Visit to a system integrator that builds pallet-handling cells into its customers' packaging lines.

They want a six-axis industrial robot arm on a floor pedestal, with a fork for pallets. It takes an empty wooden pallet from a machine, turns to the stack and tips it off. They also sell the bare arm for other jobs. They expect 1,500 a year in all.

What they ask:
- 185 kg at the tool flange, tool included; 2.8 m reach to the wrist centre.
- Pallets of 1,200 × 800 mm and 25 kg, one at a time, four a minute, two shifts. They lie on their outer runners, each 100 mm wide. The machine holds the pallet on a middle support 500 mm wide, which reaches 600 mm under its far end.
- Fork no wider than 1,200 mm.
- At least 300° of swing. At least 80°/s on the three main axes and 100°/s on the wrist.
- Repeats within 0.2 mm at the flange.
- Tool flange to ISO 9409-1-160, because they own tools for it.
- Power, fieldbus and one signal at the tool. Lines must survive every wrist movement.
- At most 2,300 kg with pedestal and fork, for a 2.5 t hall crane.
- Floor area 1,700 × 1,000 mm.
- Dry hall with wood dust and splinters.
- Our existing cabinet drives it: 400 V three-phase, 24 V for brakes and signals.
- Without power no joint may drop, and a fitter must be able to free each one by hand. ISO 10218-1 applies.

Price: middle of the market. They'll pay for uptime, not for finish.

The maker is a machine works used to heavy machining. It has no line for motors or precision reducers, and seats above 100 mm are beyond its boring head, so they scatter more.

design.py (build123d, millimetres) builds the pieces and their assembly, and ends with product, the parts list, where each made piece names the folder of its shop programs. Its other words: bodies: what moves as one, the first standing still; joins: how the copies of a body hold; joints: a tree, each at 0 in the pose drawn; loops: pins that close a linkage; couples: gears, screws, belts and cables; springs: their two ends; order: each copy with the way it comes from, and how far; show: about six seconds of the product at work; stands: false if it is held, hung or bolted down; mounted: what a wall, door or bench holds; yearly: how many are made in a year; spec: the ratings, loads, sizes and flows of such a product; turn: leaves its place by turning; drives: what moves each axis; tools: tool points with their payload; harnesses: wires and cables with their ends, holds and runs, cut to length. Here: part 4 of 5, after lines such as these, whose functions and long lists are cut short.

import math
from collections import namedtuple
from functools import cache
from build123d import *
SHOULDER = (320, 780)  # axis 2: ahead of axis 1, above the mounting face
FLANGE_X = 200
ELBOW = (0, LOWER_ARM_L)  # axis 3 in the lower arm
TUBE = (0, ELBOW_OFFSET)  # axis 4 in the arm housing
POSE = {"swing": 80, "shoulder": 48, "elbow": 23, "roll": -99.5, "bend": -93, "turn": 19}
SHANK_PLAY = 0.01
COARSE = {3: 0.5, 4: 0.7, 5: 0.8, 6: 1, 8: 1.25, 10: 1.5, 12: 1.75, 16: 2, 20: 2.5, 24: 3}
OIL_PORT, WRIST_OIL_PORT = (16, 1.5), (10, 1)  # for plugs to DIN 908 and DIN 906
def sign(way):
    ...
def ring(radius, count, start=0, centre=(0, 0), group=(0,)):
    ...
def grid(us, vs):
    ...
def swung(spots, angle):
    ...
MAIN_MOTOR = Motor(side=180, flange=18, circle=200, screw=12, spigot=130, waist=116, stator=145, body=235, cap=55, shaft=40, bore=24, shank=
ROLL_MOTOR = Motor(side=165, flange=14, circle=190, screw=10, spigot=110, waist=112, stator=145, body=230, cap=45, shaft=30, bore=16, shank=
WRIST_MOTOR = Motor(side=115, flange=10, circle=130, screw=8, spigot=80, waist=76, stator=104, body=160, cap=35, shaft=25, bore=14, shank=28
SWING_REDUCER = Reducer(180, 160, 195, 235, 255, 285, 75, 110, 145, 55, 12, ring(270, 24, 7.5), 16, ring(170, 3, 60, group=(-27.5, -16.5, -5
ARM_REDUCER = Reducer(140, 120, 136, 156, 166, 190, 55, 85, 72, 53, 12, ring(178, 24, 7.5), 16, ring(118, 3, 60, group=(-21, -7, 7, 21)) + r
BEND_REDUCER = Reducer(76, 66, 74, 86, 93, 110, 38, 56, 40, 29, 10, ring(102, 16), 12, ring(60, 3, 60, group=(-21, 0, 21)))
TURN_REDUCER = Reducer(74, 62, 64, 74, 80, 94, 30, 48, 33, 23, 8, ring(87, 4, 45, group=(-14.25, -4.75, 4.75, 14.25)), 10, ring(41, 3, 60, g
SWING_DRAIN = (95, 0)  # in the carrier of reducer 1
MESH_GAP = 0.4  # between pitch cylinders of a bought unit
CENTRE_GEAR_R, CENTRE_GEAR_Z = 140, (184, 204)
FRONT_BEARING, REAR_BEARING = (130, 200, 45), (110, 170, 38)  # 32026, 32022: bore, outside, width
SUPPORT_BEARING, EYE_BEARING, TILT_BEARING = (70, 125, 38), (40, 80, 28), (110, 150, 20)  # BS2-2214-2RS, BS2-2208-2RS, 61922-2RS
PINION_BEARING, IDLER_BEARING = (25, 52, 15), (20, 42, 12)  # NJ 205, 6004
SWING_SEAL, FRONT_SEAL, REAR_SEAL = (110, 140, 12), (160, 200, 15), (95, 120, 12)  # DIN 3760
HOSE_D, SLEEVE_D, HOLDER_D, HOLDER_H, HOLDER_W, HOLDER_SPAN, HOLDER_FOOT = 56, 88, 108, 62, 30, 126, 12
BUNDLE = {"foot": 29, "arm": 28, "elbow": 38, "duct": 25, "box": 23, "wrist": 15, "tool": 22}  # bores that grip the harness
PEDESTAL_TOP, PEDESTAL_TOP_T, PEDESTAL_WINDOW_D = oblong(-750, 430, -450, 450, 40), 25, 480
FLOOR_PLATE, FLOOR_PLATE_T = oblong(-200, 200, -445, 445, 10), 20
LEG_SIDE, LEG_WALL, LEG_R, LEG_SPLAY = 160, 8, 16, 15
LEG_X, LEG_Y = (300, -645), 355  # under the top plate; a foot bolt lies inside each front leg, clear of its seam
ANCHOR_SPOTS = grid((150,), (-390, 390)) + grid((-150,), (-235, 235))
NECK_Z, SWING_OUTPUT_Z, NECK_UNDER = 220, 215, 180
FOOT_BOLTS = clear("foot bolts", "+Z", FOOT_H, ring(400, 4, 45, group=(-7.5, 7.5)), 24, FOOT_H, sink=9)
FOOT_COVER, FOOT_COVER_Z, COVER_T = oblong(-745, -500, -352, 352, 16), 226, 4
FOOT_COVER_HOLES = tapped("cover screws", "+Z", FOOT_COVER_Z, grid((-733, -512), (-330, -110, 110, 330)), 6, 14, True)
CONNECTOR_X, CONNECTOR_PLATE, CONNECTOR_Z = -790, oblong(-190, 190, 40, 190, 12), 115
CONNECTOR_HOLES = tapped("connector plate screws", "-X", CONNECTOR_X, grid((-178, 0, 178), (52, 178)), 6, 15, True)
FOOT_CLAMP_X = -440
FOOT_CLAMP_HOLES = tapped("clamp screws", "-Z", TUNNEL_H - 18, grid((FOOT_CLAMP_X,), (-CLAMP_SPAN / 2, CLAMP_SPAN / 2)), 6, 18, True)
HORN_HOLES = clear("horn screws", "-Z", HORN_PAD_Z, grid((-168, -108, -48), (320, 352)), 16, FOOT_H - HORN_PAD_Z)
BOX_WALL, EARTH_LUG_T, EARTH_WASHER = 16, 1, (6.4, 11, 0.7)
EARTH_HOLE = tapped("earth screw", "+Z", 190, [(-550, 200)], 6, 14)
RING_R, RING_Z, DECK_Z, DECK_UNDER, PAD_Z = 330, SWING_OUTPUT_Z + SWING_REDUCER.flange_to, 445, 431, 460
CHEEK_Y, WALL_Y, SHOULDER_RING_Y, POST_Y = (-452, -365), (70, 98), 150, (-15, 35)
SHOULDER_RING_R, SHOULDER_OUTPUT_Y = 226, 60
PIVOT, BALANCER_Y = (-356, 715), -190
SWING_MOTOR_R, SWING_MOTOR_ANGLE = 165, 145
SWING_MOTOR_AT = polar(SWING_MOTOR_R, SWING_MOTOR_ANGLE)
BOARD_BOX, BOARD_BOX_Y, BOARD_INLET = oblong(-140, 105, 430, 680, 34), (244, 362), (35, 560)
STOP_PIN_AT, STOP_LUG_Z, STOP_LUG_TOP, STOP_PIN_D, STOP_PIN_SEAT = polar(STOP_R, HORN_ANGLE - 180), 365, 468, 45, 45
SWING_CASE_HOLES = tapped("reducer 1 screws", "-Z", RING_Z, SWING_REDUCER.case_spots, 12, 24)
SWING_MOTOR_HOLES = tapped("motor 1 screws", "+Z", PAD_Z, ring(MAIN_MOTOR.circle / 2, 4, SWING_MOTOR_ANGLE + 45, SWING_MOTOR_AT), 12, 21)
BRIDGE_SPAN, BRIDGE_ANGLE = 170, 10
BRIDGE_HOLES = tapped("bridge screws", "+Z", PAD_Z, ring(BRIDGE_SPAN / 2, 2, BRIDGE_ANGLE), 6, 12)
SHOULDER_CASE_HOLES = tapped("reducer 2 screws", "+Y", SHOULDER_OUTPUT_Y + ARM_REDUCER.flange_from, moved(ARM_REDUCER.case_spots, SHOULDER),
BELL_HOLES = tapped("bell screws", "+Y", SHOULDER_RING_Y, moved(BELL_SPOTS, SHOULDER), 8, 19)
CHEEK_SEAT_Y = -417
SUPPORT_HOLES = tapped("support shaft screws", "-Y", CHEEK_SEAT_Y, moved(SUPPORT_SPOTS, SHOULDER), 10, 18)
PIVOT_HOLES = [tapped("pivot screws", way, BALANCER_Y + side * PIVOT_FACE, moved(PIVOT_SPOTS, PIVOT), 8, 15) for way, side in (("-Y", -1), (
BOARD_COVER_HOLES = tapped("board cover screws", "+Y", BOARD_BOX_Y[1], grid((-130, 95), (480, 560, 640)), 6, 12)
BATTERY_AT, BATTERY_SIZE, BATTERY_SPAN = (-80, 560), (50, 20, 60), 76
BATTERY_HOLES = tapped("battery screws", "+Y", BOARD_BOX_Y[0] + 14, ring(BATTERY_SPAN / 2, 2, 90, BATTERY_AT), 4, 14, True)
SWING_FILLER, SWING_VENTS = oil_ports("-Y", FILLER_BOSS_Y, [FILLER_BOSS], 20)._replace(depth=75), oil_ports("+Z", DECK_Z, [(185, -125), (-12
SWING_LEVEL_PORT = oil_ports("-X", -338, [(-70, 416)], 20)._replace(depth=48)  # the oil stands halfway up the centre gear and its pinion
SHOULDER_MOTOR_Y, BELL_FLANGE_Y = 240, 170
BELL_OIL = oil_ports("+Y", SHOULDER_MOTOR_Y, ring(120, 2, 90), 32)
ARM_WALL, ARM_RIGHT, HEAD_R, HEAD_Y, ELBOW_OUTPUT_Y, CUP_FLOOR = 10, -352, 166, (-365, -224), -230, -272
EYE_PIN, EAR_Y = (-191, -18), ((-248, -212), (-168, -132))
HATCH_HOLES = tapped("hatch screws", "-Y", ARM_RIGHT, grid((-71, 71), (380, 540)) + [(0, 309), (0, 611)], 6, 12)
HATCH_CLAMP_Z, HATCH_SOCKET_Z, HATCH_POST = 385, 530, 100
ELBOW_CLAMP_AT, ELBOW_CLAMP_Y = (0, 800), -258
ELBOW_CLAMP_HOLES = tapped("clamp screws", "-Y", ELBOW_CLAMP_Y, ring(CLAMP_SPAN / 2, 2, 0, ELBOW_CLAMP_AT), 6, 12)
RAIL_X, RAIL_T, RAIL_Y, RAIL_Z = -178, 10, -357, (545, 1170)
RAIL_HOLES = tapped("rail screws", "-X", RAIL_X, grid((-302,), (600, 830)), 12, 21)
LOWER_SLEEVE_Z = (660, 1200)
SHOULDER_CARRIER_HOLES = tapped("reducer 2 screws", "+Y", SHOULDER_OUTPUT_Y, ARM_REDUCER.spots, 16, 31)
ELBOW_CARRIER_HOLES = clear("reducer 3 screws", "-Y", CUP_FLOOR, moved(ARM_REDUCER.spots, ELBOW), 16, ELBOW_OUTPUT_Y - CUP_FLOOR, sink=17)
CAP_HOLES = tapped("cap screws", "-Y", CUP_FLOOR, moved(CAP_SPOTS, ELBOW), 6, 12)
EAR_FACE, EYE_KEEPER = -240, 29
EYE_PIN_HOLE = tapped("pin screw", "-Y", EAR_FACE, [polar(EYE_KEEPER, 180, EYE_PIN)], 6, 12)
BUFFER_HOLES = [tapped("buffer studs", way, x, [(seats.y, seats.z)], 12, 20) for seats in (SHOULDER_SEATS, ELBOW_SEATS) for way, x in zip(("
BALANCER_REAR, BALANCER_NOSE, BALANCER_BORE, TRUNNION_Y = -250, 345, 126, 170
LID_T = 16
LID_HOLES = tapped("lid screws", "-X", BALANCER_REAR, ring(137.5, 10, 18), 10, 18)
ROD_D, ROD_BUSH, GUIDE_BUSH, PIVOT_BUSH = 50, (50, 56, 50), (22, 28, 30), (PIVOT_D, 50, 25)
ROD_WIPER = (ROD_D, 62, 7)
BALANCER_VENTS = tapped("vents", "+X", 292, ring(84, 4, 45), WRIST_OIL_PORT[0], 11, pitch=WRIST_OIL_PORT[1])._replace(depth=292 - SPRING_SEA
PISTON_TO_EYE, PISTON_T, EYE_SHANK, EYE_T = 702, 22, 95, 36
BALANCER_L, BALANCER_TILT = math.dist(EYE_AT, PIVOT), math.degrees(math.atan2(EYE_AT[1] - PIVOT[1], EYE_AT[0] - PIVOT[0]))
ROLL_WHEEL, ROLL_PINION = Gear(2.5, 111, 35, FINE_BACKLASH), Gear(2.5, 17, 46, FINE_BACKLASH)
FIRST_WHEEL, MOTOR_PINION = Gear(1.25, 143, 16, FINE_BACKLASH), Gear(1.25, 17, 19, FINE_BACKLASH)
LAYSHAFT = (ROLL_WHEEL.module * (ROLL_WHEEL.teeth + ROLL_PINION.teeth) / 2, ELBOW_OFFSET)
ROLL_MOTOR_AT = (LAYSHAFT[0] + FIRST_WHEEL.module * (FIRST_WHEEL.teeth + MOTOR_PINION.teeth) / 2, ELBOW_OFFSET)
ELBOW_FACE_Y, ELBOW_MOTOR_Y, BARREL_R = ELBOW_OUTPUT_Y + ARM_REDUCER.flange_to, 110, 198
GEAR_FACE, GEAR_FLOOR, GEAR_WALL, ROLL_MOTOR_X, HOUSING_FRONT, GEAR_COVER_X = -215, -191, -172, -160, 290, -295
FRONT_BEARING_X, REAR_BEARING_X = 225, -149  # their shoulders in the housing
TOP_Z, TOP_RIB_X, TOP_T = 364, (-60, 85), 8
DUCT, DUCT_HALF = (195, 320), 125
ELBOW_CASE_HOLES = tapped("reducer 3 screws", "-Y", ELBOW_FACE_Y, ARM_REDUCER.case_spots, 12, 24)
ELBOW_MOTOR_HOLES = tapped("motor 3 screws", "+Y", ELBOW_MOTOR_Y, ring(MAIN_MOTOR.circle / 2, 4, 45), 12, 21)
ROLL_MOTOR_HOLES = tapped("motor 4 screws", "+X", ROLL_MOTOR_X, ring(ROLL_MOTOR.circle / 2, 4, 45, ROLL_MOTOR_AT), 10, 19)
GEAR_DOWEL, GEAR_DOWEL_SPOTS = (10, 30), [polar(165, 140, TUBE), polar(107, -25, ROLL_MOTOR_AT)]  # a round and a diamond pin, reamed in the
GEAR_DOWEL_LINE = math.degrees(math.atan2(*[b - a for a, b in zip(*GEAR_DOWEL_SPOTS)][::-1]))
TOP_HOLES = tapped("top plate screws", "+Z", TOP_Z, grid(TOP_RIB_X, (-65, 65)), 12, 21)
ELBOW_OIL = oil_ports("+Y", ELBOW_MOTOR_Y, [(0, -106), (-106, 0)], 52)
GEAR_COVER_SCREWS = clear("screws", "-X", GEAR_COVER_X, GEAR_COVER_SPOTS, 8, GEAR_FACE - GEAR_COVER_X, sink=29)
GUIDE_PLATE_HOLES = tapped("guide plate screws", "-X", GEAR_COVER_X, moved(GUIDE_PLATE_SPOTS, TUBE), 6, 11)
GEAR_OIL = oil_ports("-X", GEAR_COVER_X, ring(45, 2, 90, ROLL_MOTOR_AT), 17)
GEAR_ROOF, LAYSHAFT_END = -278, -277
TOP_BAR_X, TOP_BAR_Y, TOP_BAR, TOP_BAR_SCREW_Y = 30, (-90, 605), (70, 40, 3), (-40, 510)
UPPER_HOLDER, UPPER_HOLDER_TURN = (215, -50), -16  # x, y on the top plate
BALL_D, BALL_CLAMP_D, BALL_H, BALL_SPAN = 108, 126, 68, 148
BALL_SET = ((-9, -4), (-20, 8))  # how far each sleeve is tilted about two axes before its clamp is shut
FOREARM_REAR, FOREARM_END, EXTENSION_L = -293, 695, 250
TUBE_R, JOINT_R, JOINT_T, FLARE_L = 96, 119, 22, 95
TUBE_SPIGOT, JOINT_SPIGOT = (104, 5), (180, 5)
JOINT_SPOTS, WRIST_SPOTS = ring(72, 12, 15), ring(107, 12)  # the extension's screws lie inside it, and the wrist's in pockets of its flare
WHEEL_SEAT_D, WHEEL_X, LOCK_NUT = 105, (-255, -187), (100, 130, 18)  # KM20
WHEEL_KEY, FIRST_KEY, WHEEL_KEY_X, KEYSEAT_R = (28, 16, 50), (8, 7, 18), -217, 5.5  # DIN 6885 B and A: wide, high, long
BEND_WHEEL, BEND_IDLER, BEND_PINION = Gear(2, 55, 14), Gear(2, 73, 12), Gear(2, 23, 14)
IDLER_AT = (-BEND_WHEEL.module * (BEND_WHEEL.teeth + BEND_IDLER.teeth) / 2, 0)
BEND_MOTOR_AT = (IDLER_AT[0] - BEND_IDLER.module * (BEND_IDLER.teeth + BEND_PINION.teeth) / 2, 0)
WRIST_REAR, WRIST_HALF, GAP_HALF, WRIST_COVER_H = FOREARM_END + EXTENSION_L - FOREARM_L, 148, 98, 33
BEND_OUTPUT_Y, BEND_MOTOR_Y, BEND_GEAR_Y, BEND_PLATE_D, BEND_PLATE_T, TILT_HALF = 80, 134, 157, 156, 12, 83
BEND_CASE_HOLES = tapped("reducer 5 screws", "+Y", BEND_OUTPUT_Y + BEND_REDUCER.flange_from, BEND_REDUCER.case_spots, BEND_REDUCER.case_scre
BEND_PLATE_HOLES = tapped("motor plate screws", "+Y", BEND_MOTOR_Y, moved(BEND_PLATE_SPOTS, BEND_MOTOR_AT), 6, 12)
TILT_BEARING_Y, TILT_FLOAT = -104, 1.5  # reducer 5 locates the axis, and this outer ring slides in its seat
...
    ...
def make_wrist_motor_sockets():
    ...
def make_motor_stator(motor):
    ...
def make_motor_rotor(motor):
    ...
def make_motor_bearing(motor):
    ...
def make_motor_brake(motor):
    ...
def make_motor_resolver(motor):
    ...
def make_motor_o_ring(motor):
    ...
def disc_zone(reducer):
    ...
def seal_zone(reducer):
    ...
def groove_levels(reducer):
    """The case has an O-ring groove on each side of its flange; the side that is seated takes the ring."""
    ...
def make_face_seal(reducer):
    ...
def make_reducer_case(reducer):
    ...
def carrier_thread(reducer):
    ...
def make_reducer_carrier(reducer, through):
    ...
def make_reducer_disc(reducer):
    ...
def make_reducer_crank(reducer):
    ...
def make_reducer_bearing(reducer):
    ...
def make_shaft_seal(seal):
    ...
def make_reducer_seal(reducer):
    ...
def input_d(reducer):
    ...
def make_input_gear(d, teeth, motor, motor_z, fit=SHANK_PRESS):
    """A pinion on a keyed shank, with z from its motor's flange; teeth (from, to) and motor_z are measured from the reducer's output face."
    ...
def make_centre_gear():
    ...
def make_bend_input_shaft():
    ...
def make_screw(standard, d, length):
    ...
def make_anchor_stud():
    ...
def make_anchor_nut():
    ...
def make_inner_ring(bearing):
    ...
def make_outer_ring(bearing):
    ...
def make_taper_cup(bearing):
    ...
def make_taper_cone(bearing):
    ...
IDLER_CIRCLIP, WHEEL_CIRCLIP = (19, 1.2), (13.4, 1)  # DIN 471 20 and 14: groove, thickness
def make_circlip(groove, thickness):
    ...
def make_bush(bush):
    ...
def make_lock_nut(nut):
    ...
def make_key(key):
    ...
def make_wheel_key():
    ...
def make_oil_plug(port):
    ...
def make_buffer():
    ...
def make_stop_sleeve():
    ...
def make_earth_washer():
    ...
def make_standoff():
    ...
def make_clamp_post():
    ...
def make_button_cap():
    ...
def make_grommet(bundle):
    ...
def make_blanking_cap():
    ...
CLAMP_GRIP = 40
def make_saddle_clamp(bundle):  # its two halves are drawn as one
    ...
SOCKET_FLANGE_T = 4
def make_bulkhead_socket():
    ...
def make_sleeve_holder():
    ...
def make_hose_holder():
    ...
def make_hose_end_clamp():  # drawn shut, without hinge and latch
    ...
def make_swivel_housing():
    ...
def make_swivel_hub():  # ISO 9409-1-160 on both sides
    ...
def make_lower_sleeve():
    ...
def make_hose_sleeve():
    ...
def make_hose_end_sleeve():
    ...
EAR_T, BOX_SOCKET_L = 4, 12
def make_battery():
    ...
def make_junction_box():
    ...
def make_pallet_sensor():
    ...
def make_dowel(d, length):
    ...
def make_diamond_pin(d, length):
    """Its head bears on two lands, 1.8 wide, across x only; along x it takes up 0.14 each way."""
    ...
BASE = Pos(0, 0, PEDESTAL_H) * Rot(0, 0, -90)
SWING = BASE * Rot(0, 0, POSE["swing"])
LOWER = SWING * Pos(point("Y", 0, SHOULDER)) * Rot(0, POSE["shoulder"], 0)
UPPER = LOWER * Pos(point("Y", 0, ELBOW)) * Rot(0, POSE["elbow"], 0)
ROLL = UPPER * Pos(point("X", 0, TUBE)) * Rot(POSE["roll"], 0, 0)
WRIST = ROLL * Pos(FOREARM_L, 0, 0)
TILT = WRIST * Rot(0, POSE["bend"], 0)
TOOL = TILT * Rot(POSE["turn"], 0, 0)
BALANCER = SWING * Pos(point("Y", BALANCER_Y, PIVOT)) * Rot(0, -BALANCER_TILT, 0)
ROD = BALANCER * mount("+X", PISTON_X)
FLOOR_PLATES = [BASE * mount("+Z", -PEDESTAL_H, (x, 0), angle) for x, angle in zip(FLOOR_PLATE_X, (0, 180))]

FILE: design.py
MAIN_MOTORS = [SWING * mount("+Z", PAD_Z, SWING_MOTOR_AT, SWING_MOTOR_ANGLE - 90), SWING * mount("+Y", SHOULDER_MOTOR_Y, SHOULDER, 180), UPPER * mount("+Y", ELBOW_MOTOR_Y)]
ROLL_MOTORS = [UPPER * mount("+X", ROLL_MOTOR_X, ROLL_MOTOR_AT)]
WRIST_MOTORS = [WRIST * mount("-Y", BEND_MOTOR_Y, BEND_MOTOR_AT, 180), TILT * mount("-X", TURN_MOTOR_X, turn=180)]

WRIST_SOCKET_PLATES = [WRIST_MOTORS[0] * mount("+Z", WRIST_MOTOR.body + WRIST_MOTOR.cap, turn=90), WRIST_MOTORS[1] * mount("+X", WRIST_MOTOR.side / 2 - 2, (0, TURN_MOTOR_X))]  # both face the cable cover
SWING_CASES, SWING_CARRIERS = [SWING * mount("+Z", SWING_OUTPUT_Z)], [BASE * mount("+Z", SWING_OUTPUT_Z)]
ARM_CASES = [SWING * mount("+Y", SHOULDER_OUTPUT_Y, SHOULDER), UPPER * mount("+Y", ELBOW_OUTPUT_Y)]
ARM_CARRIERS = [LOWER * mount("+Y", SHOULDER_OUTPUT_Y), LOWER * mount("+Y", ELBOW_OUTPUT_Y, ELBOW)]
BEND_CASES, BEND_CARRIERS = [WRIST * mount("+Y", BEND_OUTPUT_Y)], [TILT * mount("+Y", BEND_OUTPUT_Y)]
TURN_CASES, TURN_CARRIERS = [TILT * mount("-X", TURN_OUTPUT_X)], [TOOL * mount("-X", TURN_OUTPUT_X)]
TURN_PLATE = TILT * mount("+X", TURN_MOTOR_X)
SENSORS = [TOOL * mount("+Z", BEAM_TOP, spot, turn) for spot, turn in zip(both_sides([SENSOR_AT]), (-SENSOR_TOE, SENSOR_TOE))]
BOARD_COVER = SWING * mount("-Y", BOARD_BOX_Y[1] + COVER_T)
BOARDS = [BOARD_COVER * Pos(BOARD_X, z, COVER_T + BOARD_GAP) for z in (MEASUREMENT_Z, BRAKE_Z)]
ARM_HATCH = LOWER * mount("-Y", ARM_RIGHT)
TOP_FACE = TOP_Z + TOP_T
HOSE_HOLDER = UPPER * mount("+Z", TOP_FACE, UPPER_HOLDER, UPPER_HOLDER_TURN)
SWIVEL = TILT * mount("+X", FLANGE_X, turn=HOSE_ARM_ANGLE)
SWIVEL_STAY = TILT * Rot(STAY_ANGLE - 180, 0, 0) * Pos(STAY_X, -STAY_R, 0)
LOWER_SLEEVE = LOWER * Pos(RAIL_X - RAIL_T - HOLDER_H, RAIL_Y, LOWER_SLEEVE_Z[0])
HOSE_BALLS = [HOSE_HOLDER * mount("+X", 0, (0, BALL_H)), SWIVEL * mount("-Z", SWIVEL_L / 2, (HOSE_END_X, 0))]
HOSE_SLEEVES = [ball * Rot(*tilt, 0) for ball, tilt in zip(HOSE_BALLS, BALL_SET)]


def in_mesh(turn, gear, mate, toward):
    """How the mate is turned, when it lies at the angle toward from a gear that is turned so."""
    return toward + 180 - 180 / mate.teeth - (turn - toward) * gear.teeth / mate.teeth


LAYSHAFT_TURN = in_mesh(POSE["roll"], ROLL_WHEEL, ROLL_PINION, 0)
LAY = UPPER * mount("+X", LAYSHAFT_END, LAYSHAFT, LAYSHAFT_TURN)
IDLER_TURN = in_mesh(-POSE["bend"], BEND_WHEEL, BEND_IDLER, 180)
IDLER = WRIST * mount("+Y", BEND_GEAR_Y + 1, IDLER_AT, IDLER_TURN)
ROLL_ROTORS = [ROLL_MOTORS[0] * Rot(0, 0, in_mesh(LAYSHAFT_TURN, FIRST_WHEEL, MOTOR_PINION, 0))]
WRIST_ROTORS = [WRIST * mount("-Y", BEND_MOTOR_Y, BEND_MOTOR_AT, in_mesh(IDLER_TURN, BEND_IDLER, BEND_PINION, 180)), WRIST_MOTORS[1]]


def places(frame, holes, lift=0):
    return [frame * mount(holes.way, holes.level + sign(holes.way) * lift, spot) for spot in holes.spots]


def placed(frame, way, level, spots):
    return [frame * mount(way, level, spot) for spot in spots]


def cap_screws(d, length, where):
    return ("ISO4762", d, length), where


def draw_screws(motor, rotors):
    return cap_screws(*motor.draw[:2], [rotor * mount("-Z", draw_screw_z(motor)) for rotor in rotors])


# Cap screws are of class 12.9, the foot bolts 8.8. All but the earth screw are set with sealing threadlocker, which also closes threads that run through into oil or grease.
SCREWS = {  # name: standard size, and the places of the heads' faces
    "Foot bolt": (("ISO4017", 24, 100), places(BASE, FOOT_BOLTS, -FOOT_BOLTS.sink)),
    "Foot cover screw": cap_screws(6, 12, places(BASE, FOOT_COVER_HOLES, COVER_T)),
    "Connector plate screw": cap_screws(6, 12, places(BASE, CONNECTOR_HOLES, COVER_T)),
    "Foot socket screw": cap_screws(4, 8, placed(BASE, "-X", CONNECTOR_X - COVER_T - SOCKET_FLANGE_T, CONNECTOR_PLATE_HOLES[0].spots)),
    "Foot clamp screw": cap_screws(6, 50, places(BASE, FOOT_CLAMP_HOLES, CLAMP_GRIP)),
    "Earth screw": cap_screws(6, 12, places(BASE, EARTH_HOLE, EARTH_LUG_T + EARTH_WASHER[2])),
    "Horn screw": cap_screws(16, 60, places(BASE, HORN_HOLES)),
    "Swing carrier screw": cap_screws(16, 60, placed(BASE, "-Z", NECK_UNDER, SWING_REDUCER.spots)),
    "Swing case screw": cap_screws(12, 55, places(SWING, SWING_CASE_HOLES, SWING_REDUCER.flange_to - SWING_REDUCER.flange_from)),
    "Swing motor screw": cap_screws(12, 35, places(SWING, SWING_MOTOR_HOLES, MAIN_MOTOR.flange)),
    "Bridge screw": cap_screws(6, 12, places(SWING, BRIDGE_HOLES, COVER_T)),
    "Shoulder case screw": cap_screws(12, 50, places(SWING, SHOULDER_CASE_HOLES, ARM_REDUCER.flange_to - ARM_REDUCER.flange_from)),
    "Bell screw": cap_screws(8, 35, places(SWING, BELL_HOLES, BELL_FLANGE_Y - SHOULDER_RING_Y)),
    "Shoulder motor screw": cap_screws(12, 35, placed(MAIN_MOTORS[1], "+Z", MAIN_MOTOR.flange, ELBOW_MOTOR_HOLES.spots)),
    "Support screw": cap_screws(10, 20, places(SWING, SUPPORT_HOLES, 7)),
    "Right pivot screw": cap_screws(8, 16, places(SWING, PIVOT_HOLES[0], 5)),
    "Left pivot screw": cap_screws(8, 16, places(SWING, PIVOT_HOLES[1], 5)),
    "Board cover screw": cap_screws(6, 12, places(SWING, BOARD_COVER_HOLES, COVER_T)),
    "Guard screw": cap_screws(4, 16, placed(BOARD_COVER, "-Z", -GUARD_T, GUARD_SPOTS)),
    "Board screw": cap_screws(3, 8, placed(BOARD_COVER, "+Z", COVER_T + BOARD_GAP + BOARD_T, STANDOFF_SPOTS)),
    "Battery screw": cap_screws(4, 12, places(SWING, BATTERY_HOLES, EAR_T)),
    "Shoulder carrier screw": cap_screws(16, 130, places(LOWER, SHOULDER_CARRIER_HOLES, ARM_REDUCER.case_end - ARM_REDUCER.screw - 1)),
    "Elbow carrier screw": cap_screws(16, 50, places(LOWER, ELBOW_CARRIER_HOLES, -ELBOW_CARRIER_HOLES.sink)),
    "Cap screw": cap_screws(6, 12, places(LOWER, CAP_HOLES, COVER_T)),
    "Hatch screw": cap_screws(6, 12, places(LOWER, HATCH_HOLES, COVER_T)),
    "Post screw": cap_screws(6, 12, placed(ARM_HATCH, "+Z", COVER_T, HATCH_CLAMP_SPOTS)),
    "Hatch socket screw": cap_screws(4, 8, places(ARM_HATCH, ARM_HATCH_HOLES[0], SOCKET_FLANGE_T)),
    "Hatch clamp screw": cap_screws(6, 50, placed(ARM_HATCH, "-Z", -HATCH_POST - CLAMP_GRIP, HATCH_CLAMP_SPOTS)),
    "Elbow clamp screw": cap_screws(6, 50, places(LOWER, ELBOW_CLAMP_HOLES, CLAMP_GRIP)),
    "Keeper screw": cap_screws(6, 16, places(LOWER, EYE_PIN_HOLE, 6)),
    "Rail screw": cap_screws(12, 25, places(LOWER, RAIL_HOLES, RAIL_T)),
    "Lower holder screw": cap_screws(8, 20, placed(LOWER, "-X", RAIL_X - RAIL_T - HOLDER_FOOT, HOSE_RAIL_HOLES[0].spots)),
    "Lid screw": cap_screws(10, 30, places(BALANCER, LID_HOLES, LID_T)),
    "Elbow case screw": cap_screws(12, 50, places(UPPER, ELBOW_CASE_HOLES, ARM_REDUCER.flange_to - ARM_REDUCER.flange_from)),
    "Elbow motor screw": cap_screws(12, 35, places(UPPER, ELBOW_MOTOR_HOLES, MAIN_MOTOR.flange)),
    "Roll motor screw": cap_screws(10, 30, places(UPPER, ROLL_MOTOR_HOLES, ROLL_MOTOR.flange)),
    "Gear cover screw": cap_screws(8, 65, places(UPPER, GEAR_COVER_SCREWS, -GEAR_COVER_SCREWS.sink)),
    "Guide plate screw": cap_screws(6, 12, places(UPPER, GUIDE_PLATE_HOLES, COVER_T)),
    "Top plate screw": cap_screws(12, 25, places(UPPER, TOP_HOLES, TOP_T)),
    "Top bar screw": cap_screws(8, 12, placed(UPPER, "+Z", TOP_FACE + TOP_BAR[2], TOP_BAR_SPOTS)),
    "Upper holder screw": cap_screws(8, 20, placed(UPPER, "+Z", TOP_FACE + HOLDER_FOOT, UPPER_HOLDER_SPOTS)),
    "Extension screw": cap_screws(12, 40, placed(ROLL, "+X", FOREARM_END + JOINT_T, JOINT_SPOTS)),
    "Wrist screw": cap_screws(12, 40, placed(WRIST, "-X", WRIST_REAR - JOINT_T, WRIST_SPOTS)),
    "Bend case screw": cap_screws(10, 35, places(WRIST, BEND_CASE_HOLES, BEND_REDUCER.flange_to - BEND_REDUCER.flange_from)),
    "Bend plate screw": cap_screws(6, 20, places(WRIST, BEND_PLATE_HOLES, BEND_PLATE_T)),
    "Bend motor screw": cap_screws(8, 20, placed(WRIST_MOTORS[0], "+Z", WRIST_MOTOR.flange, WRIST_MOTOR_SPOTS)),
    "Gear side screw": cap_screws(6, 20, places(WRIST, WRIST_COVER_SCREWS, -WRIST_COVER_SCREWS.sink)),
    "Cable side screw": cap_screws(6, 20, places(WRIST * Rot(180, 0, 0), WRIST_COVER_SCREWS, -WRIST_COVER_SCREWS.sink)),
    "Bend carrier screw": cap_screws(12, 70, placed(BEND_CARRIERS[0], "+Z", BEND_REDUCER.case_end - BEND_REDUCER.screw - 1, BEND_REDUCER.spots)),
    "Journal screw": cap_screws(8, 50, places(TILT, JOURNAL_HOLES, JOURNAL_L - JOURNAL.holes[0].sink)),
    "Turn motor screw": cap_screws(8, 20, placed(WRIST_MOTORS[1], "+Z", WRIST_MOTOR.flange, WRIST_MOTOR_SPOTS)),
    "Stay foot screw": cap_screws(8, 70, placed(TILT, "+X", STAY_X + STAY[2], STAY_FOOT_SPOTS)),
    "Stay screw": cap_screws(6, 20, places(SWIVEL_STAY, STAY_HOLES[1])),
    "Hose arm screw": cap_screws(8, 50, placed(SWIVEL, "+Y", ARM_SOCKET[0] / 2, grid(ARM_SCREW_X, (SWIVEL_L / 2,)))),
    "Turn case screw": cap_screws(8, 65, placed(TILT, "+X", STAY_X, [spot for spot in TURN_REDUCER.case_spots if spot not in STAY_FOOT_SPOTS])),
    "Flange screw": cap_screws(10, 25, placed(TOOL, "+X", TURN_OUTPUT_X + 10, TURN_REDUCER.spots)),
    "Tool screw": cap_screws(12, 80, placed(TOOL, "+X", DECK_X, TOOL_SPOTS)),
    "Deck screw": cap_screws(16, 70, placed(TOOL, "+Z", DECK_T, both_sides(DECK_SPOTS))),
    "Tine screw": cap_screws(16, 50, placed(TOOL, "+Z", 0, both_sides(TINE_SPOTS))),
    "Side rail screw": cap_screws(8, 70, placed(TOOL, "+Z", BEAM_TOP + SIDE_RAIL[0], SIDE_RAIL_SPOTS)),
    "Junction box screw": cap_screws(6, 16, placed(TOOL, "+Z", DECK_T + EAR_T, JUNCTION_SPOTS)),
    "Sensor screw": cap_screws(4, 35, placed(TOOL, "+Z", BEAM_TOP + SENSOR_GRIP, SENSOR_SPOTS)),
    "Main pinion screw": draw_screws(MAIN_MOTOR, MAIN_MOTORS),
    "Roll pinion screw": draw_screws(ROLL_MOTOR, ROLL_ROTORS),
    "Wrist pinion screw": draw_screws(WRIST_MOTOR, WRIST_ROTORS),
}
BELL = SWING * Pos(point("Y", 0, SHOULDER))
OIL_PLUGS = [place for frame, ports in ((SWING, SWING_FILLER), (SWING, SWING_VENTS), (SWING, SWING_LEVEL_PORT), (BELL, BELL_OIL), (UPPER, ELBOW_OIL), (UPPER, GEAR_OIL)) for place in places(frame, ports)] + placed(SWING_CARRIERS[0], "-Z", 0, [SWING_DRAIN])
WRIST_OIL_PLUGS = [place for frame, both in ((WRIST, BEND_OIL), (TURN_PLATE, TURN_OIL)) for port in both for place in places(frame, port)]
BUFFERS = [place for holes in BUFFER_HOLES for place in places(LOWER, holes)]


def each(where, piece):
    return [place * piece for place in where]


def screws(name):
    return each(SCREWS[name][1], make_screw(*SCREWS[name][0]))


def stacked(where, *heights):
    return [place * Pos(0, 0, z) for place in where for z in heights]


def motor_bearings(where, motor):
    return each(stacked(where, 0, motor_zones(motor)[1]), make_motor_bearing(motor))


def reducer_bearings(where, reducer):
    return each(stacked(where, seal_zone(reducer)[1], disc_zone(reducer)[1]), make_reducer_bearing(reducer))


def reducer_seals(where, reducer):
    return each(stacked(where, seal_zone(reducer)[0]), make_reducer_seal(reducer))


def spigot_seals(where, reducer, *sides):
    return each([place * Pos(0, 0, groove_levels(reducer)[side]) for place, side in zip(where, sides)], make_spigot_seal(2 * reducer.body))


def reducer_discs(where, reducer):
    return each(stacked(where, disc_zone(reducer)[0], sum(disc_zone(reducer)) / 2 + 1), make_reducer_disc(reducer))


def reducer_cranks(where, reducer):
    return each([place * Pos(*spot) for place in where for spot in ring(reducer.crank, 3)], make_reducer_crank(reducer))


def pinion_keys(where, motor):
    return each([place * mount("+X", key_floor(motor.bore, motor.key), (0, shank_middle(motor)), 90) for place in where], make_key(motor.key))


def input_teeth(reducer):
    return reducer.case_end + 2, reducer.length


if __name__ == "__main__":
    legs = [frame * Pos(0, y, FLOOR_PLATE_T) * Rot(0, -LEG_SPLAY, 0) for frame in FLOOR_PLATES for y in (-LEG_Y, LEG_Y)]
    anchors = [place for frame in FLOOR_PLATES for place in placed(frame, "+Z", 0, ANCHOR_SPOTS)]
    eye_bearing = mount("+Y", BALANCER_Y - EYE_BEARING[2] / 2, EYE_PIN)
    support_bearing = mount("-Y", CHEEK_SEAT_Y - SUPPORT_SHAFT.start)
    front_bearing, rear_bearing = mount("+X", FRONT_BEARING_X), mount("-X", REAR_BEARING_X)
    tilt_bearing = WRIST * mount("-Y", TILT_BEARING_Y)
    layshaft_journals, layshaft_seats = [stacked([LAY], rear, LAYSHAFT_BLANK.outside[-2][1]) for rear in (LAYSHAFT_FLOAT, 0)]
    assembly = Compound(children=[
        BASE * Pos(0, 0, -PEDESTAL_TOP_T) * make_pedestal_top(),  # Pedestal top-1
        *each(legs, make_pedestal_leg()),  # Pedestal leg
        *each(FLOOR_PLATES, make_floor_plate()),  # Floor plate
        BASE * make_foot(),  # Foot-1
        BASE * Pos(0, 0, FOOT_COVER_Z) * make_foot_cover(),  # Foot cover-1
        BASE * mount("+X", CONNECTOR_X - COVER_T) * make_connector_plate(),  # Connector plate-1
        BASE * mount("-X", CONNECTOR_X - COVER_T, FOOT_SOCKETS[0]) * make_bulkhead_socket(),  # Power socket-1
        *each(placed(BASE, "-X", CONNECTOR_X - COVER_T, FOOT_SOCKETS[1:]) + [ARM_HATCH * Pos(0, HATCH_SOCKET_Z, COVER_T)], make_bulkhead_socket()),  # Bulkhead socket
        BASE * mount("-Z", FOOT_CLAMP_HOLES.level, (FOOT_CLAMP_X, 0), 90) * make_saddle_clamp(BUNDLE["foot"]),  # Foot clamp-1
        *each(places(BASE, EARTH_HOLE, EARTH_LUG_T), make_earth_washer()),  # Earth washer
        BASE * make_stop_horn(),  # Stop horn-1
        *each(SWING_CASES, make_reducer_case(SWING_REDUCER)),  # Swing reducer case
        *each(SWING_CARRIERS, make_reducer_carrier(SWING_REDUCER, False)),  # Swing reducer carrier
        *reducer_discs(SWING_CARRIERS, SWING_REDUCER),  # Swing reducer disc
        *reducer_cranks(SWING_CARRIERS, SWING_REDUCER),  # Swing reducer crank
        *reducer_bearings(SWING_CASES, SWING_REDUCER),  # Swing reducer bearing
        *reducer_seals(SWING_CASES, SWING_REDUCER),  # Swing reducer seal
        *spigot_seals(SWING_CASES, SWING_REDUCER, 1),  # Swing reducer spigot seal
        SWING_CARRIERS[0] * make_centre_gear(),  # Swing centre gear-1
        MAIN_MOTORS[0] * make_input_gear(2 * (SWING_MOTOR_R - CENTRE_GEAR_R - MESH_GAP), CENTRE_GEAR_Z, MAIN_MOTOR, PAD_Z - SWING_OUTPUT_Z),  # Swing input gear-1
        SWING * make_frame(),  # Frame-1
        SWING * Pos(*STOP_PIN_AT, STOP_LUG_Z) * make_stop_pin(),  # Stop pin-1
        SWING * Pos(*STOP_PIN_AT, STOP_LUG_Z + STOP_PIN.outside[0][1]) * make_stop_sleeve(),  # Stop sleeve-1
        SWING * mount("-Z", PAD_Z - 16) * make_shaft_seal(SWING_SEAL),  # Cable tube seal-1
        SWING * mount("+Z", PAD_Z, turn=BRIDGE_ANGLE) * make_cable_bridge(),  # Cable bridge-1
        SWING * mount("+Z", PAD_Z + COVER_T) * make_grommet(BUNDLE["foot"]),  # Frame grommet-1
        SWING * mount("-Y", BOARD_BOX_Y[0], BOARD_INLET) * make_grommet(BUNDLE["box"]),  # Box grommet-1
        BELL * make_shoulder_bell(),  # Shoulder bell-1
        SWING * mount("-Y", CHEEK_SEAT_Y, SHOULDER) * make_support_shaft(),  # Support shaft-1
        LOWER * support_bearing * make_inner_ring(SUPPORT_BEARING),  # Support bearing inner ring-1
        LOWER * support_bearing * make_outer_ring(SUPPORT_BEARING),  # Support bearing outer ring-1
        BOARD_COVER * make_board_cover(),  # Board cover-1
        BOARD_COVER * Pos(0, 0, -GUARD_T) * make_button_guard(),  # Button guard-1
        *each(placed(BOARD_COVER, "+Z", COVER_T, STANDOFF_SPOTS), make_standoff()),  # Standoff
        *each(placed(BOARD_COVER, "-Z", COVER_T, BUTTON_CAP_SPOTS), make_button_cap()),  # Button cap
        BOARDS[0] * make_measurement_board(),  # Measurement board-1
        BOARDS[1] * make_brake_board(),  # Brake board-1
        SWING * mount("+Y", BATTERY_HOLES.level, BATTERY_AT, 90) * make_battery(),  # Battery-1
        *each(MAIN_MOTORS, make_motor_housing(MAIN_MOTOR)),  # Main motor housing
        *each(MAIN_MOTORS, make_motor_stator(MAIN_MOTOR)),  # Main motor stator
        *each(MAIN_MOTORS, make_motor_rotor(MAIN_MOTOR)),  # Main motor rotor
        *motor_bearings(MAIN_MOTORS, MAIN_MOTOR),  # Main motor bearing
        *each(MAIN_MOTORS, make_motor_brake(MAIN_MOTOR)),  # Main motor brake
        *each(MAIN_MOTORS, make_motor_resolver(MAIN_MOTOR)),  # Main motor resolver
        *each(MAIN_MOTORS, make_motor_cap(MAIN_MOTOR)),  # Main motor cap
        *each(MAIN_MOTORS, make_motor_o_ring(MAIN_MOTOR)),  # Main motor seal
        *each(ARM_CASES, make_reducer_case(ARM_REDUCER)),  # Arm reducer case
        ARM_CARRIERS[0] * make_reducer_carrier(ARM_REDUCER, True),  # Shoulder reducer carrier-1
        ARM_CARRIERS[1] * make_reducer_carrier(ARM_REDUCER, False),  # Elbow reducer carrier-1
        *reducer_discs(ARM_CARRIERS, ARM_REDUCER),  # Arm reducer disc
        *reducer_cranks(ARM_CARRIERS, ARM_REDUCER),  # Arm reducer crank
        *reducer_bearings(ARM_CASES, ARM_REDUCER),  # Arm reducer bearing
        *reducer_seals(ARM_CASES, ARM_REDUCER),  # Arm reducer seal
        *spigot_seals(ARM_CASES, ARM_REDUCER, 0, 1),  # Arm reducer spigot seal
        ARM_CARRIERS[0] * make_face_seal(ARM_REDUCER),  # Shoulder face seal-1
        MAIN_MOTORS[1] * make_input_gear(input_d(ARM_REDUCER), input_teeth(ARM_REDUCER), MAIN_MOTOR, SHOULDER_MOTOR_Y - SHOULDER_OUTPUT_Y),  # Shoulder input gear-1
        MAIN_MOTORS[2] * make_input_gear(input_d(ARM_REDUCER), input_teeth(ARM_REDUCER), MAIN_MOTOR, ELBOW_MOTOR_Y - ELBOW_OUTPUT_Y),  # Elbow input gear-1
        *pinion_keys(MAIN_MOTORS, MAIN_MOTOR),  # Main pinion key
        *each(OIL_PLUGS, make_oil_plug(OIL_PORT)),  # Oil plug
        *each(BUFFERS, make_buffer()),  # Buffer
        LOWER * make_lower_arm(),  # Lower arm-1
        ARM_HATCH * make_arm_hatch(),  # Arm hatch-1
        *each(placed(ARM_HATCH, "-Z", 0, HATCH_CLAMP_SPOTS), make_clamp_post()),  # Clamp post
        ARM_HATCH * mount("-Z", -HATCH_POST, (0, HATCH_CLAMP_Z)) * make_saddle_clamp(BUNDLE["arm"]),  # Hatch clamp-1
        LOWER * mount("-Y", ELBOW_CLAMP_Y, ELBOW_CLAMP_AT) * make_saddle_clamp(BUNDLE["elbow"]),  # Elbow clamp-1
        LOWER * mount("-Y", CUP_FLOOR, ELBOW) * make_elbow_cap(),  # Elbow cap-1
        LOWER * mount("+X", RAIL_X - RAIL_T) * make_hose_rail(),  # Hose rail-1
        *each([LOWER * mount("-X", RAIL_X - RAIL_T, (RAIL_Y, z), 90) for z in LOWER_HOLDER_Z], make_sleeve_holder()),  # Sleeve holder
        LOWER_SLEEVE * make_lower_sleeve(),  # Lower sleeve-1
        LOWER * mount("-Y", EAR_FACE, EYE_PIN) * make_eye_pin(),  # Eye pin-1
        *each(stacked([LOWER * eye_bearing], -EYE_SPACER.outside[0][1], EYE_BEARING[2]), make_eye_spacer()),  # Eye spacer

        LOWER * eye_bearing * make_inner_ring(EYE_BEARING),  # Eye bearing inner ring-1
        LOWER * eye_bearing * make_outer_ring(EYE_BEARING),  # Eye bearing outer ring-1
        BALANCER * make_balancer_housing(),  # Balancer housing-1
        BALANCER * make_balancer_lid(),  # Balancer lid-1
        BALANCER * mount("+X", BALANCER_REAR) * make_guide_bar(),  # Guide bar-1
        BALANCER * mount("-X", BALANCER_NOSE - ROD_WIPER[2]) * make_bush(ROD_BUSH),  # Rod bush-1
        BALANCER * mount("-X", BALANCER_NOSE) * make_shaft_seal(ROD_WIPER),  # Rod wiper-1
        *each(places(BALANCER, BALANCER_VENTS), make_oil_plug(WRIST_OIL_PORT)),  # Vent filter
        *each([BALANCER * mount("+Y", -TRUNNION_Y), BALANCER * mount("-Y", TRUNNION_Y)], make_bush(PIVOT_BUSH)),  # Pivot bush
        *each([SWING * mount(holes.way, holes.level, PIVOT) for holes in PIVOT_HOLES], make_pivot_pin()),  # Pivot pin
        ROD * make_balancer_rod(),  # Balancer rod-1
        ROD * make_piston(),  # Piston-1
        ROD * mount("-Z", -PISTON_T) * make_lock_nut(ROD_NUT),  # Piston nut-1
        ROD * Pos(0, 0, BALANCER_ROD.start) * make_bush(GUIDE_BUSH),  # Guide bush-1
        ROD * make_outer_spring(),  # Outer spring-1
        ROD * make_inner_spring(),  # Inner spring-1
        ROD * make_core_spring(),  # Core spring-1
        BALANCER * mount("-Y", 0, (BALANCER_L, 0)) * make_rod_eye(),  # Rod eye-1
        UPPER * make_arm_housing(),  # Arm housing-1
        UPPER * make_gear_cover(),  # Gear cover-1
        UPPER * mount("-X", GEAR_FACE + GEAR_DOWEL[1] / 2, GEAR_DOWEL_SPOTS[0]) * make_dowel(*GEAR_DOWEL),  # Gear cover dowel-1
        UPPER * mount("-X", GEAR_FACE + GEAR_DOWEL[1] / 2, GEAR_DOWEL_SPOTS[1], GEAR_DOWEL_LINE) * make_diamond_pin(*GEAR_DOWEL),  # Diamond pin-1
        UPPER * mount("-X", GEAR_COVER_X, TUBE) * make_guide_plate(),  # Guide plate-1
        UPPER * mount("-Y", -DUCT_HALF, DUCT) * make_grommet(BUNDLE["elbow"]),  # Conduit grommet-1
        UPPER * mount("+Y", DUCT_HALF, DUCT) * make_grommet(BUNDLE["duct"]),  # Duct grommet-1
        *each([UPPER * mount("-X", GEAR_COVER_X - COVER_T, TUBE), WRIST * mount("+X", WRIST_REAR + JOINT_SPIGOT[1])], make_grommet(BUNDLE["wrist"])),  # Forearm grommet
        *each(ROLL_MOTORS, make_motor_housing(ROLL_MOTOR)),  # Roll motor housing
        *each(ROLL_MOTORS, make_motor_stator(ROLL_MOTOR)),  # Roll motor stator
        *each(ROLL_ROTORS, make_motor_rotor(ROLL_MOTOR)),  # Roll motor rotor
        *motor_bearings(ROLL_MOTORS, ROLL_MOTOR),  # Roll motor bearing
        *each(ROLL_MOTORS, make_motor_brake(ROLL_MOTOR)),  # Roll motor brake
        *each(ROLL_MOTORS, make_motor_resolver(ROLL_MOTOR)),  # Roll motor resolver
        *each(ROLL_MOTORS, make_motor_cap(ROLL_MOTOR)),  # Roll motor cap
        *each(ROLL_MOTORS, make_motor_o_ring(ROLL_MOTOR)),  # Roll motor seal
        ROLL_ROTORS[0] * make_roll_pinion(),  # Roll pinion-1
        *pinion_keys(ROLL_ROTORS, ROLL_MOTOR),  # Roll pinion key
        LAY * make_layshaft(),  # Layshaft-1
        LAY * Pos(0, 0, LAYSHAFT_BLANK.outside[2][1]) * make_first_wheel(),  # First wheel-1
        LAY * mount("+X", key_floor(30, FIRST_KEY), (0, FIRST_KEY_Z), 90) * make_key(FIRST_KEY),  # Layshaft key-1
        *each(layshaft_journals, make_inner_ring(PINION_BEARING)),  # Layshaft bearing inner ring
        *each(layshaft_seats, make_outer_ring(PINION_BEARING)),  # Layshaft bearing outer ring
        UPPER * Pos(0, 0, TOP_Z) * make_top_plate(),  # Top plate-1
        UPPER * Pos(TOP_BAR_X, 0, TOP_FACE + TOP_BAR[1] / 2) * make_top_bar(),  # Top bar-1
        UPPER * Pos(*SPARE_PORT, TOP_FACE) * make_blanking_cap(),  # Blanking cap-1
        HOSE_HOLDER * make_hose_holder(),  # Hose holder-1
        HOSE_SLEEVES[0] * make_hose_sleeve(),  # Hose sleeve-1
        ROLL * make_forearm(),  # Forearm-1
        ROLL * front_bearing * make_taper_cone(FRONT_BEARING),  # Front bearing inner ring-1
        ROLL * front_bearing * make_taper_cup(FRONT_BEARING),  # Front bearing outer ring-1
        ROLL * rear_bearing * make_taper_cone(REAR_BEARING),  # Rear bearing inner ring-1
        ROLL * rear_bearing * make_taper_cup(REAR_BEARING),  # Rear bearing outer ring-1
        ROLL * mount("-X", HOUSING_FRONT - 1) * make_shaft_seal(FRONT_SEAL),  # Front seal-1
        ROLL * mount("+X", GEAR_COVER_X + 2) * make_shaft_seal(REAR_SEAL),  # Rear seal-1
        ROLL * mount("+X", WHEEL_X[0]) * make_roll_wheel(),  # Roll wheel-1
        ROLL * mount("+Y", key_floor(WHEEL_SEAT_D, WHEEL_KEY), (WHEEL_KEY_X, 0)) * make_wheel_key(),  # Wheel key-1
        ROLL * mount("+X", REAR_BEARING_X) * make_setting_ring(),  # Setting ring-1
        ROLL * mount("-X", WHEEL_X[0]) * make_lock_nut(LOCK_NUT),  # Forearm nut-1
        ROLL * Pos(FOREARM_END, 0, 0) * make_extension(),  # Extension-1
        WRIST * make_wrist_housing(),  # Wrist housing-1
        *each([WRIST, WRIST * Rot(180, 0, 0)], make_wrist_cover()),  # Wrist cover
        WRIST * mount("+Y", BEND_MOTOR_Y, BEND_MOTOR_AT) * make_bend_motor_plate(),  # Bend motor plate-1
        *each(WRIST_MOTORS, make_motor_housing(WRIST_MOTOR)),  # Wrist motor housing
        *each(WRIST_MOTORS, make_motor_stator(WRIST_MOTOR)),  # Wrist motor stator
        *each(WRIST_ROTORS, make_motor_rotor(WRIST_MOTOR)),  # Wrist motor rotor
        *motor_bearings(WRIST_MOTORS, WRIST_MOTOR),  # Wrist motor bearing
        *each(WRIST_MOTORS, make_motor_brake(WRIST_MOTOR)),  # Wrist motor brake
        *each(WRIST_MOTORS, make_motor_resolver(WRIST_MOTOR)),  # Wrist motor resolver
        *each(WRIST_MOTORS, make_motor_cap(WRIST_MOTOR)),  # Wrist motor cap
        *each(WRIST_MOTORS, make_motor_o_ring(WRIST_MOTOR)),  # Wrist motor seal
        *each(WRIST_SOCKET_PLATES, make_wrist_motor_sockets()),  # Wrist motor sockets
        WRIST_ROTORS[0] * make_bend_pinion(),  # Bend pinion-1
        *pinion_keys(WRIST_ROTORS, WRIST_MOTOR),  # Wrist pinion key
        WRIST * mount("+Y", WRIST_HALF, IDLER_AT) * make_idler_stud(),  # Idler stud-1
        IDLER * make_inner_ring(IDLER_BEARING),  # Idler bearing inner ring-1
        IDLER * make_outer_ring(IDLER_BEARING),  # Idler bearing outer ring-1
        IDLER * make_bend_idler(),  # Bend idler-1
        IDLER * Pos(0, 0, IDLER_BEARING[2]) * make_circlip(*IDLER_CIRCLIP),  # Idler circlip-1
        WRIST * mount("+Y", BEND_GEAR_Y + BEND_WHEEL.width) * make_circlip(*WHEEL_CIRCLIP),  # Wheel circlip-1
        TILT * mount("+Y", BEND_GEAR_Y) * make_bend_wheel(),  # Bend wheel-1
        *each(BEND_CASES, make_reducer_case(BEND_REDUCER)),  # Bend reducer case
        *each(BEND_CARRIERS, make_reducer_carrier(BEND_REDUCER, True)),  # Bend reducer carrier
        *reducer_discs(BEND_CARRIERS, BEND_REDUCER),  # Bend reducer disc
        *reducer_cranks(BEND_CARRIERS, BEND_REDUCER),  # Bend reducer crank
        *reducer_bearings(BEND_CASES, BEND_REDUCER),  # Bend reducer bearing
        *reducer_seals(BEND_CASES, BEND_REDUCER),  # Bend reducer seal
        *spigot_seals(BEND_CASES, BEND_REDUCER, 0),  # Bend reducer spigot seal
        *each(TURN_CASES, make_reducer_case(TURN_REDUCER)),  # Turn reducer case
        *each(TURN_CARRIERS, make_reducer_carrier(TURN_REDUCER, False)),  # Turn reducer carrier
        *reducer_discs(TURN_CARRIERS, TURN_REDUCER),  # Turn reducer disc
        *reducer_cranks(TURN_CARRIERS, TURN_REDUCER),  # Turn reducer crank
        *reducer_bearings(TURN_CASES, TURN_REDUCER),  # Turn reducer bearing
        *reducer_seals(TURN_CASES, TURN_REDUCER),  # Turn reducer seal
        *spigot_seals(TURN_CASES, TURN_REDUCER, 1),  # Turn reducer spigot seal
        BEND_CARRIERS[0] * make_face_seal(BEND_REDUCER),  # Bend face seal-1
        BEND_CARRIERS[0] * make_bend_input_shaft(),  # Bend input gear-1
        WRIST_ROTORS[1] * make_input_gear(input_d(TURN_REDUCER), input_teeth(TURN_REDUCER), WRIST_MOTOR, TURN_OUTPUT_X - TURN_MOTOR_X, -SHANK_PLAY),  # Turn input gear-1
        *each(WRIST_OIL_PLUGS, make_oil_plug(WRIST_OIL_PORT)),  # Wrist oil plug
        TILT * make_tilt_housing(),  # Tilt housing-1
        TILT * mount("-Y", -BEND_OUTPUT_Y) * make_journal(),  # Journal-1
        tilt_bearing * make_inner_ring(TILT_BEARING),  # Tilt bearing inner ring-1
        tilt_bearing * make_outer_ring(TILT_BEARING),  # Tilt bearing outer ring-1
        TURN_PLATE * make_turn_motor_plate(),  # Turn motor plate-1
        TOOL * mount("+X", FLANGE_X - TOOL_FLANGE_T) * make_tool_flange(),  # Tool flange-1
        TOOL * mount("+X", FLANGE_X - 13, DOWEL_SPOT) * make_dowel(TOOL_DOWEL, 24),  # Tool dowel-1
        TOOL * mount("+X", FLANGE_X) * make_swivel_hub(),  # Swivel hub-1
        SWIVEL * make_swivel_housing(),  # Swivel housing-1
        SWIVEL_STAY * make_swivel_stay(),  # Swivel stay-1
        SWIVEL * mount("+X", 0, (0, SWIVEL_L / 2)) * make_hose_arm(),  # Hose arm-1
        SWIVEL * make_hose_end_clamp(),  # Hose end clamp-1
        HOSE_SLEEVES[1] * make_hose_end_sleeve(),  # Hose end sleeve-1
        TOOL * mount("+X", FLANGE_X + SWIVEL_L) * make_fork_adapter(),  # Fork adapter-1
        TOOL * make_fork_deck(),  # Fork deck-1
        *each([TOOL * mount("-Y", y + RIB_T / 2) for y in (-RIB_Y, RIB_Y)], make_fork_rib()),  # Fork rib
        TOOL * make_cross_beam(),  # Cross beam-1
        *each([TOOL * Pos(0, 0, -TINE_T), TOOL * Rot(180, 0, 0)], make_tine()),  # Tine
        *each(placed(TOOL, "+Z", BEAM_TOP + SIDE_RAIL[0] / 2, grid((0,), (-SIDE_RAIL_Y, SIDE_RAIL_Y))), make_side_rail()),  # Side rail
        *each(placed(TOOL, "+Z", BEAM_TOP + SIDE_RAIL[1] + RAIL_PLUG[2] / 2, grid((0,), (-SIDE_RAIL_Y, SIDE_RAIL_Y))), make_rail_plug()),  # Rail plug
        TOOL * Pos(*JUNCTION_AT, DECK_T) * make_junction_box(),  # Junction box-1
        *each(SENSORS, make_pallet_sensor()),  # Pallet sensor
        *each(anchors, make_anchor_stud()),  # Anchor stud
        *each(stacked(anchors, FLOOR_PLATE_T), make_anchor_nut()),  # Anchor nut
        *screws("Foot bolt"),  # Foot bolt
        *screws("Foot cover screw"),  # Foot cover screw
        *screws("Connector plate screw"),  # Connector plate screw
        *screws("Foot socket screw"),  # Foot socket screw
        *screws("Foot clamp screw"),  # Foot clamp screw
        *screws("Earth screw"),  # Earth screw
        *screws("Horn screw"),  # Horn screw
        *screws("Swing carrier screw"),  # Swing carrier screw
        *screws("Swing case screw"),  # Swing case screw
        *screws("Swing motor screw"),  # Swing motor screw
        *screws("Bridge screw"),  # Bridge screw
        *screws("Shoulder case screw"),  # Shoulder case screw
        *screws("Bell screw"),  # Bell screw
        *screws("Shoulder motor screw"),  # Shoulder motor screw
        *screws("Support screw"),  # Support screw
        *screws("Right pivot screw"),  # Right pivot screw
        *screws("Left pivot screw"),  # Left pivot screw
        *screws("Board cover screw"),  # Board cover screw
        *screws("Guard screw"),  # Guard screw
        *screws("Board screw"),  # Board screw
        *screws("Battery screw"),  # Battery screw
        *screws("Shoulder carrier screw"),  # Shoulder carrier screw
        *screws("Elbow carrier screw"),  # Elbow carrier screw
        *screws("Cap screw"),  # Cap screw
        *screws("Hatch screw"),  # Hatch screw
        *screws("Post screw"),  # Post screw
        *screws("Hatch socket screw"),  # Hatch socket screw
        *screws("Hatch clamp screw"),  # Hatch clamp screw
        *screws("Elbow clamp screw"),  # Elbow clamp screw
        *screws("Keeper screw"),  # Keeper screw
        *screws("Rail screw"),  # Rail screw
        *screws("Lower holder screw"),  # Lower holder screw
        *screws("Lid screw"),  # Lid screw
        *screws("Elbow case screw"),  # Elbow case screw
        *screws("Elbow motor screw"),  # Elbow motor screw
        *screws("Roll motor screw"),  # Roll motor screw
        *screws("Gear cover screw"),  # Gear cover screw
        *screws("Guide plate screw"),  # Guide plate screw
        *screws("Top plate screw"),  # Top plate screw
        *screws("Top bar screw"),  # Top bar screw
        *screws("Upper holder screw"),  # Upper holder screw
        *screws("Extension screw"),  # Extension screw
        *screws("Wrist screw"),  # Wrist screw
        *screws("Bend case screw"),  # Bend case screw
        *screws("Bend plate screw"),  # Bend plate screw
        *screws("Bend motor screw"),  # Bend motor screw
        *screws("Gear side screw"),  # Gear side screw
        *screws("Cable side screw"),  # Cable side screw
        *screws("Bend carrier screw"),  # Bend carrier screw
        *screws("Journal screw"),  # Journal screw
        *screws("Turn motor screw"),  # Turn motor screw
        *screws("Turn case screw"),  # Turn case screw
        *screws("Flange screw"),  # Flange screw
        *screws("Tool screw"),  # Tool screw
        *screws("Deck screw"),  # Deck screw
        *screws("Tine screw"),  # Tine screw
        *screws("Side rail screw"),  # Side rail screw
        *screws("Stay foot screw"),  # Stay foot screw
        *screws("Stay screw"),  # Stay screw
        *screws("Hose arm screw"),  # Hose arm screw
        *screws("Junction box screw"),  # Junction box screw
        *screws("Sensor screw"),  # Sensor screw
        *screws("Main pinion screw"),  # Main pinion screw
        *screws("Roll pinion screw"),  # Roll pinion screw
        *screws("Wrist pinion screw"),  # Wrist pinion screw
    ])


# ================================================================ product
def at(frame, *p):
    return [round(v, 3) for v in (frame * Pos(*p)).position] if p else at(frame, 0, 0, 0)


def toward(frame, *p):
    return [round(v, 6) for v in ((frame * Pos(*(p or (0, 0, 1)))).position - frame.position).normalized()]


def one(*names):
    return [f"{name}-1" for name in names]


def copies(name, last, first=1):
    return [f"{name}-{k}" for k in range(first, last + 1)]


def fasteners(*names):
    return [copy for name in names for copy in copies(name, len(SCREWS[name][1]))]


def fasteners_between(first, last):
    names = list(SCREWS)
    return fasteners(*names[names.index(first):names.index(last) + 1])


def motor_fixed(size, k):
    return [f"{size} motor {part}-{k}" for part in ("housing", "stator", "brake", "resolver", "cap", "seal")] + copies(f"{size} motor bearing", 2 * k, 2 * k - 1) + [f"Wrist motor sockets-{k}"] * (size == "Wrist")


def motor_unit(size, k):
    return motor_fixed(size, k) + [f"{size} motor rotor-{k}"]


def rotor_body(size, k, gear):
    return [f"{size} {part}-{k}" for part in ("motor rotor", "pinion key", "pinion screw")] + one(gear)


def case_side(size, k):
    return [f"{size} reducer case-{k}", f"{size} reducer seal-{k}", f"{size} reducer spigot seal-{k}"] + copies(f"{size} reducer bearing", 2 * k, 2 * k - 1)


def carrier_side(axis, size, k):
    return [f"{axis} reducer carrier-1"] + copies(f"{size} reducer disc", 2 * k, 2 * k - 1) + copies(f"{size} reducer crank", 3 * k, 3 * k - 2) + [f"{axis} face seal-1"] * (axis in ("Shoulder", "Bend"))


def reducer_unit(axis, size, k):
    return case_side(size, k) + carrier_side(axis, size, k)


def rings(name, k=1):
    return [f"{name} bearing inner ring-{k}", f"{name} bearing outer ring-{k}"]


ORANGE, DARK, BLACK = "#f07a10 paint", "#26282a paint", "black plastic"
IRON, ALLOY, STEEL, C45, GEAR_STEEL, GALVANISED = "ductile iron", "aluminium A356", "mild steel S235", "steel C45", "case-hardening steel 16MnCr5", "galvanised steel DX51D"
MADE = [
    (IRON, ORANGE, "Foot", "Frame", "Lower arm", "Balancer housing", "Balancer lid", "Rod eye", "Arm housing", "Forearm", "Extension", "Wrist housing", "Tilt housing"),
    (ALLOY, ORANGE, "Shoulder bell", "Gear cover", "Wrist cover"),
    (STEEL, DARK, "Pedestal top", "Pedestal leg"),
    (STEEL, "#55585a paint", "Floor plate", "Fork adapter", "Fork deck", "Fork rib"),
    ("cast steel", "#808486 paint", "Stop horn"),
    ("acetal (POM)", BLACK, "Button guard"),
    (STEEL, ORANGE, "Board cover", "Elbow cap", "Hose rail", "Top plate", "Top bar"),
    (STEEL, "zinc steel", "Swivel stay"),
    (GALVANISED, "zinc steel", "Foot cover", "Connector plate", "Cable bridge", "Arm hatch", "Guide plate"),
    (C45, ORANGE, "Pivot pin", "Eye pin", "Turn motor plate"),
    (C45, "blackened steel", "Piston", "Guide bar", "Eye spacer", "Setting ring", "Bend motor plate", "Journal", "Idler stud", "Tool flange"),
    ("alloy steel 42CrMo4", ORANGE, "Support shaft", "Stop pin"),
    ("alloy steel 42CrMo4", "blackened steel", "Balancer rod"),
    ("spring steel", "blackened steel", "Outer spring", "Inner spring", "Core spring"),
    (GEAR_STEEL, "steel", "Roll wheel", "Layshaft", "First wheel", "Roll pinion", "Bend wheel", "Bend idler", "Bend pinion"),
    ("aluminium 6061-T6", "aluminium", "Cross beam", "Tine", "Rail plug", "Hose arm"),
    ("aluminium 6063-T6", "aluminium", "Side rail"),
    ("FR4", "green", "Measurement board", "Brake board"),
]


def bought(name, finish, material, grams, *threads):
    return {"bought": name, "finish": finish, "material": material, "grams": grams, **({"threads": list(threads)} if threads else {})}


def thread(d, start, end, male=False, pitch=None, spot=(0, 0), axis="Z"):
    return {"male": male, "d": d, "pitch": pitch or COARSE[d], "from": list(point(axis, start, spot)), "to": list(point(axis, end, spot))}


MOTOR_PARTS = {"housing": (ORANGE, "aluminium", 0.24), "stator": ("copper", "steel and copper", 0.36), "rotor": ("steel", "steel", 0.22), "bearing": ("steel", "bearing steel 100Cr6", 0.012),
               "brake": ("blackened steel", "steel", 0.1), "resolver": ("brass", "steel and copper", 0.016), "cap": (ORANGE, "aluminium", 0.04), "seal": ("black rubber", "rubber NBR", 0.0002)}  # and their shares of its mass
REDUCER_PARTS = {"case": (ORANGE, "steel", 0.22), "disc": ("steel", "steel", 0.115), "crank": ("blackened steel", "steel", 0.015), "bearing": ("steel", "bearing steel 100Cr6", 0.035),
                 "seal": ("black rubber", "rubber NBR", 0.003), "spigot seal": ("black rubber", "rubber NBR", 0.0001)}
CARRIER_SHARE = 0.42
SWING_UNIT = "hollow cycloidal reducer 570, ratio 200, 4900 N m, with main bearings and input gear"
ARM_UNIT = "cycloidal reducer 380, ratio 249, 7000 N m, with main bearings and input gear"
BEND_UNIT = "cycloidal reducer 220, ratio 81, 1225 N m rated and 3060 N m at start and stop, with main bearings and input gear"
TURN_UNIT = "cycloidal reducer 188, ratio 99, 800 N m rated and 2000 N m at start and stop, with main bearings and input gear"
UNIT_GRAMS = {SWING_UNIT: 154000, ARM_UNIT: 72000, BEND_UNIT: 13900, TURN_UNIT: 9300}
MAIN_SERVO = "AC servo motor 400 V with buried magnets, 35 N m and 18 A at stall, 90 N m peak, 5.5 kW at 3000 rpm, 4000 rpm at most, with 24 V spring brake, resolver and PTC"
ROLL_SERVO = "AC servo motor 400 V, 28 N m and 8.5 A at stall, 75 N m peak, 4.2 kW at 1600 rpm, with 24 V spring brake, resolver and PTC"
WRIST_SERVO = "AC servo motor 400 V, 10 N m and 6 A at stall, 28 N m peak, 2.5 kW at 3200 rpm, 4000 rpm at most, with 24 V spring brake, resolver and PTC"


def parts_of(prefix, name, grams, parts):
    return {f"{prefix} {part}": bought(name, finish, material, round(share * grams)) for part, (finish, material, share) in parts.items()}


def carrier_of(name, tapped_like=None, *more):
    threads = [thread(tapped_like.screw, 0, carrier_thread(tapped_like), spot=spot) for spot in tapped_like.spots] if tapped_like else []
    return bought(name, "steel", "steel", round(CARRIER_SHARE * UNIT_GRAMS[name]), *threads, *more)


def bearing_rings(prefix, name, grams, inner=0.35):
    return {f"{prefix} bearing {part} ring": bought(name, "steel", "bearing steel 100Cr6", round(share * grams)) for part, share in (("inner", inner), ("outer", 1 - inner))}


SWIVEL_UNIT = "tool swivel ISO 9409-1-160, 250 kg, with ball bearing and 12 slip rings of 60 V 5 A, IP65, with socket and lead"
BALL_HOLDERS = [f"ball-joint holder for conduit 48 with {fixing}: hinged aluminium clamp, polyamide sleeve with cable star" for fixing in ("foot", "socket 26")]
ARM_SCREW_THREADS = [thread(8, -HOSE_ARM_END[0] / 2, -ARM_SOCKET[0] / 2, spot=(x, SWIVEL_L / 2), axis="Y") for x in ARM_SCREW_X]
STAY_THREADS = [{**thread(6, 0, 0), **{end: list(swung([(SWIVEL_D / 2 - depth, *spot)], STAY_ANGLE - HOSE_ARM_ANGLE)[0]) for end, depth in (("from", 0), ("to", SWIVEL_THREAD))}} for spot in SWIVEL_STAY_SPOTS]
PAINTED_SCREWS = [f"{name} screw" for name in ("Swing case", "Swing motor", "Bell", "Shoulder motor", "Support", "Right pivot", "Left pivot", "Cap", "Lid", "Elbow case", "Elbow motor", "Roll motor", "Gear cover", "Wrist", "Gear side", "Cable side", "Turn case")]
PIECES = {
    **{name: {"folder": name.lower().replace(" ", "_"), "material": material, "finish": finish} for material, finish, *names in MADE for name in names},
    **{name: {"bought": "{} M{}x{}".format(*size)} for name, (size, _) in SCREWS.items()},
    **{name: {"bought": "{} M{}x{}".format(*SCREWS[name][0]), "finish": ORANGE} for name in PAINTED_SCREWS},
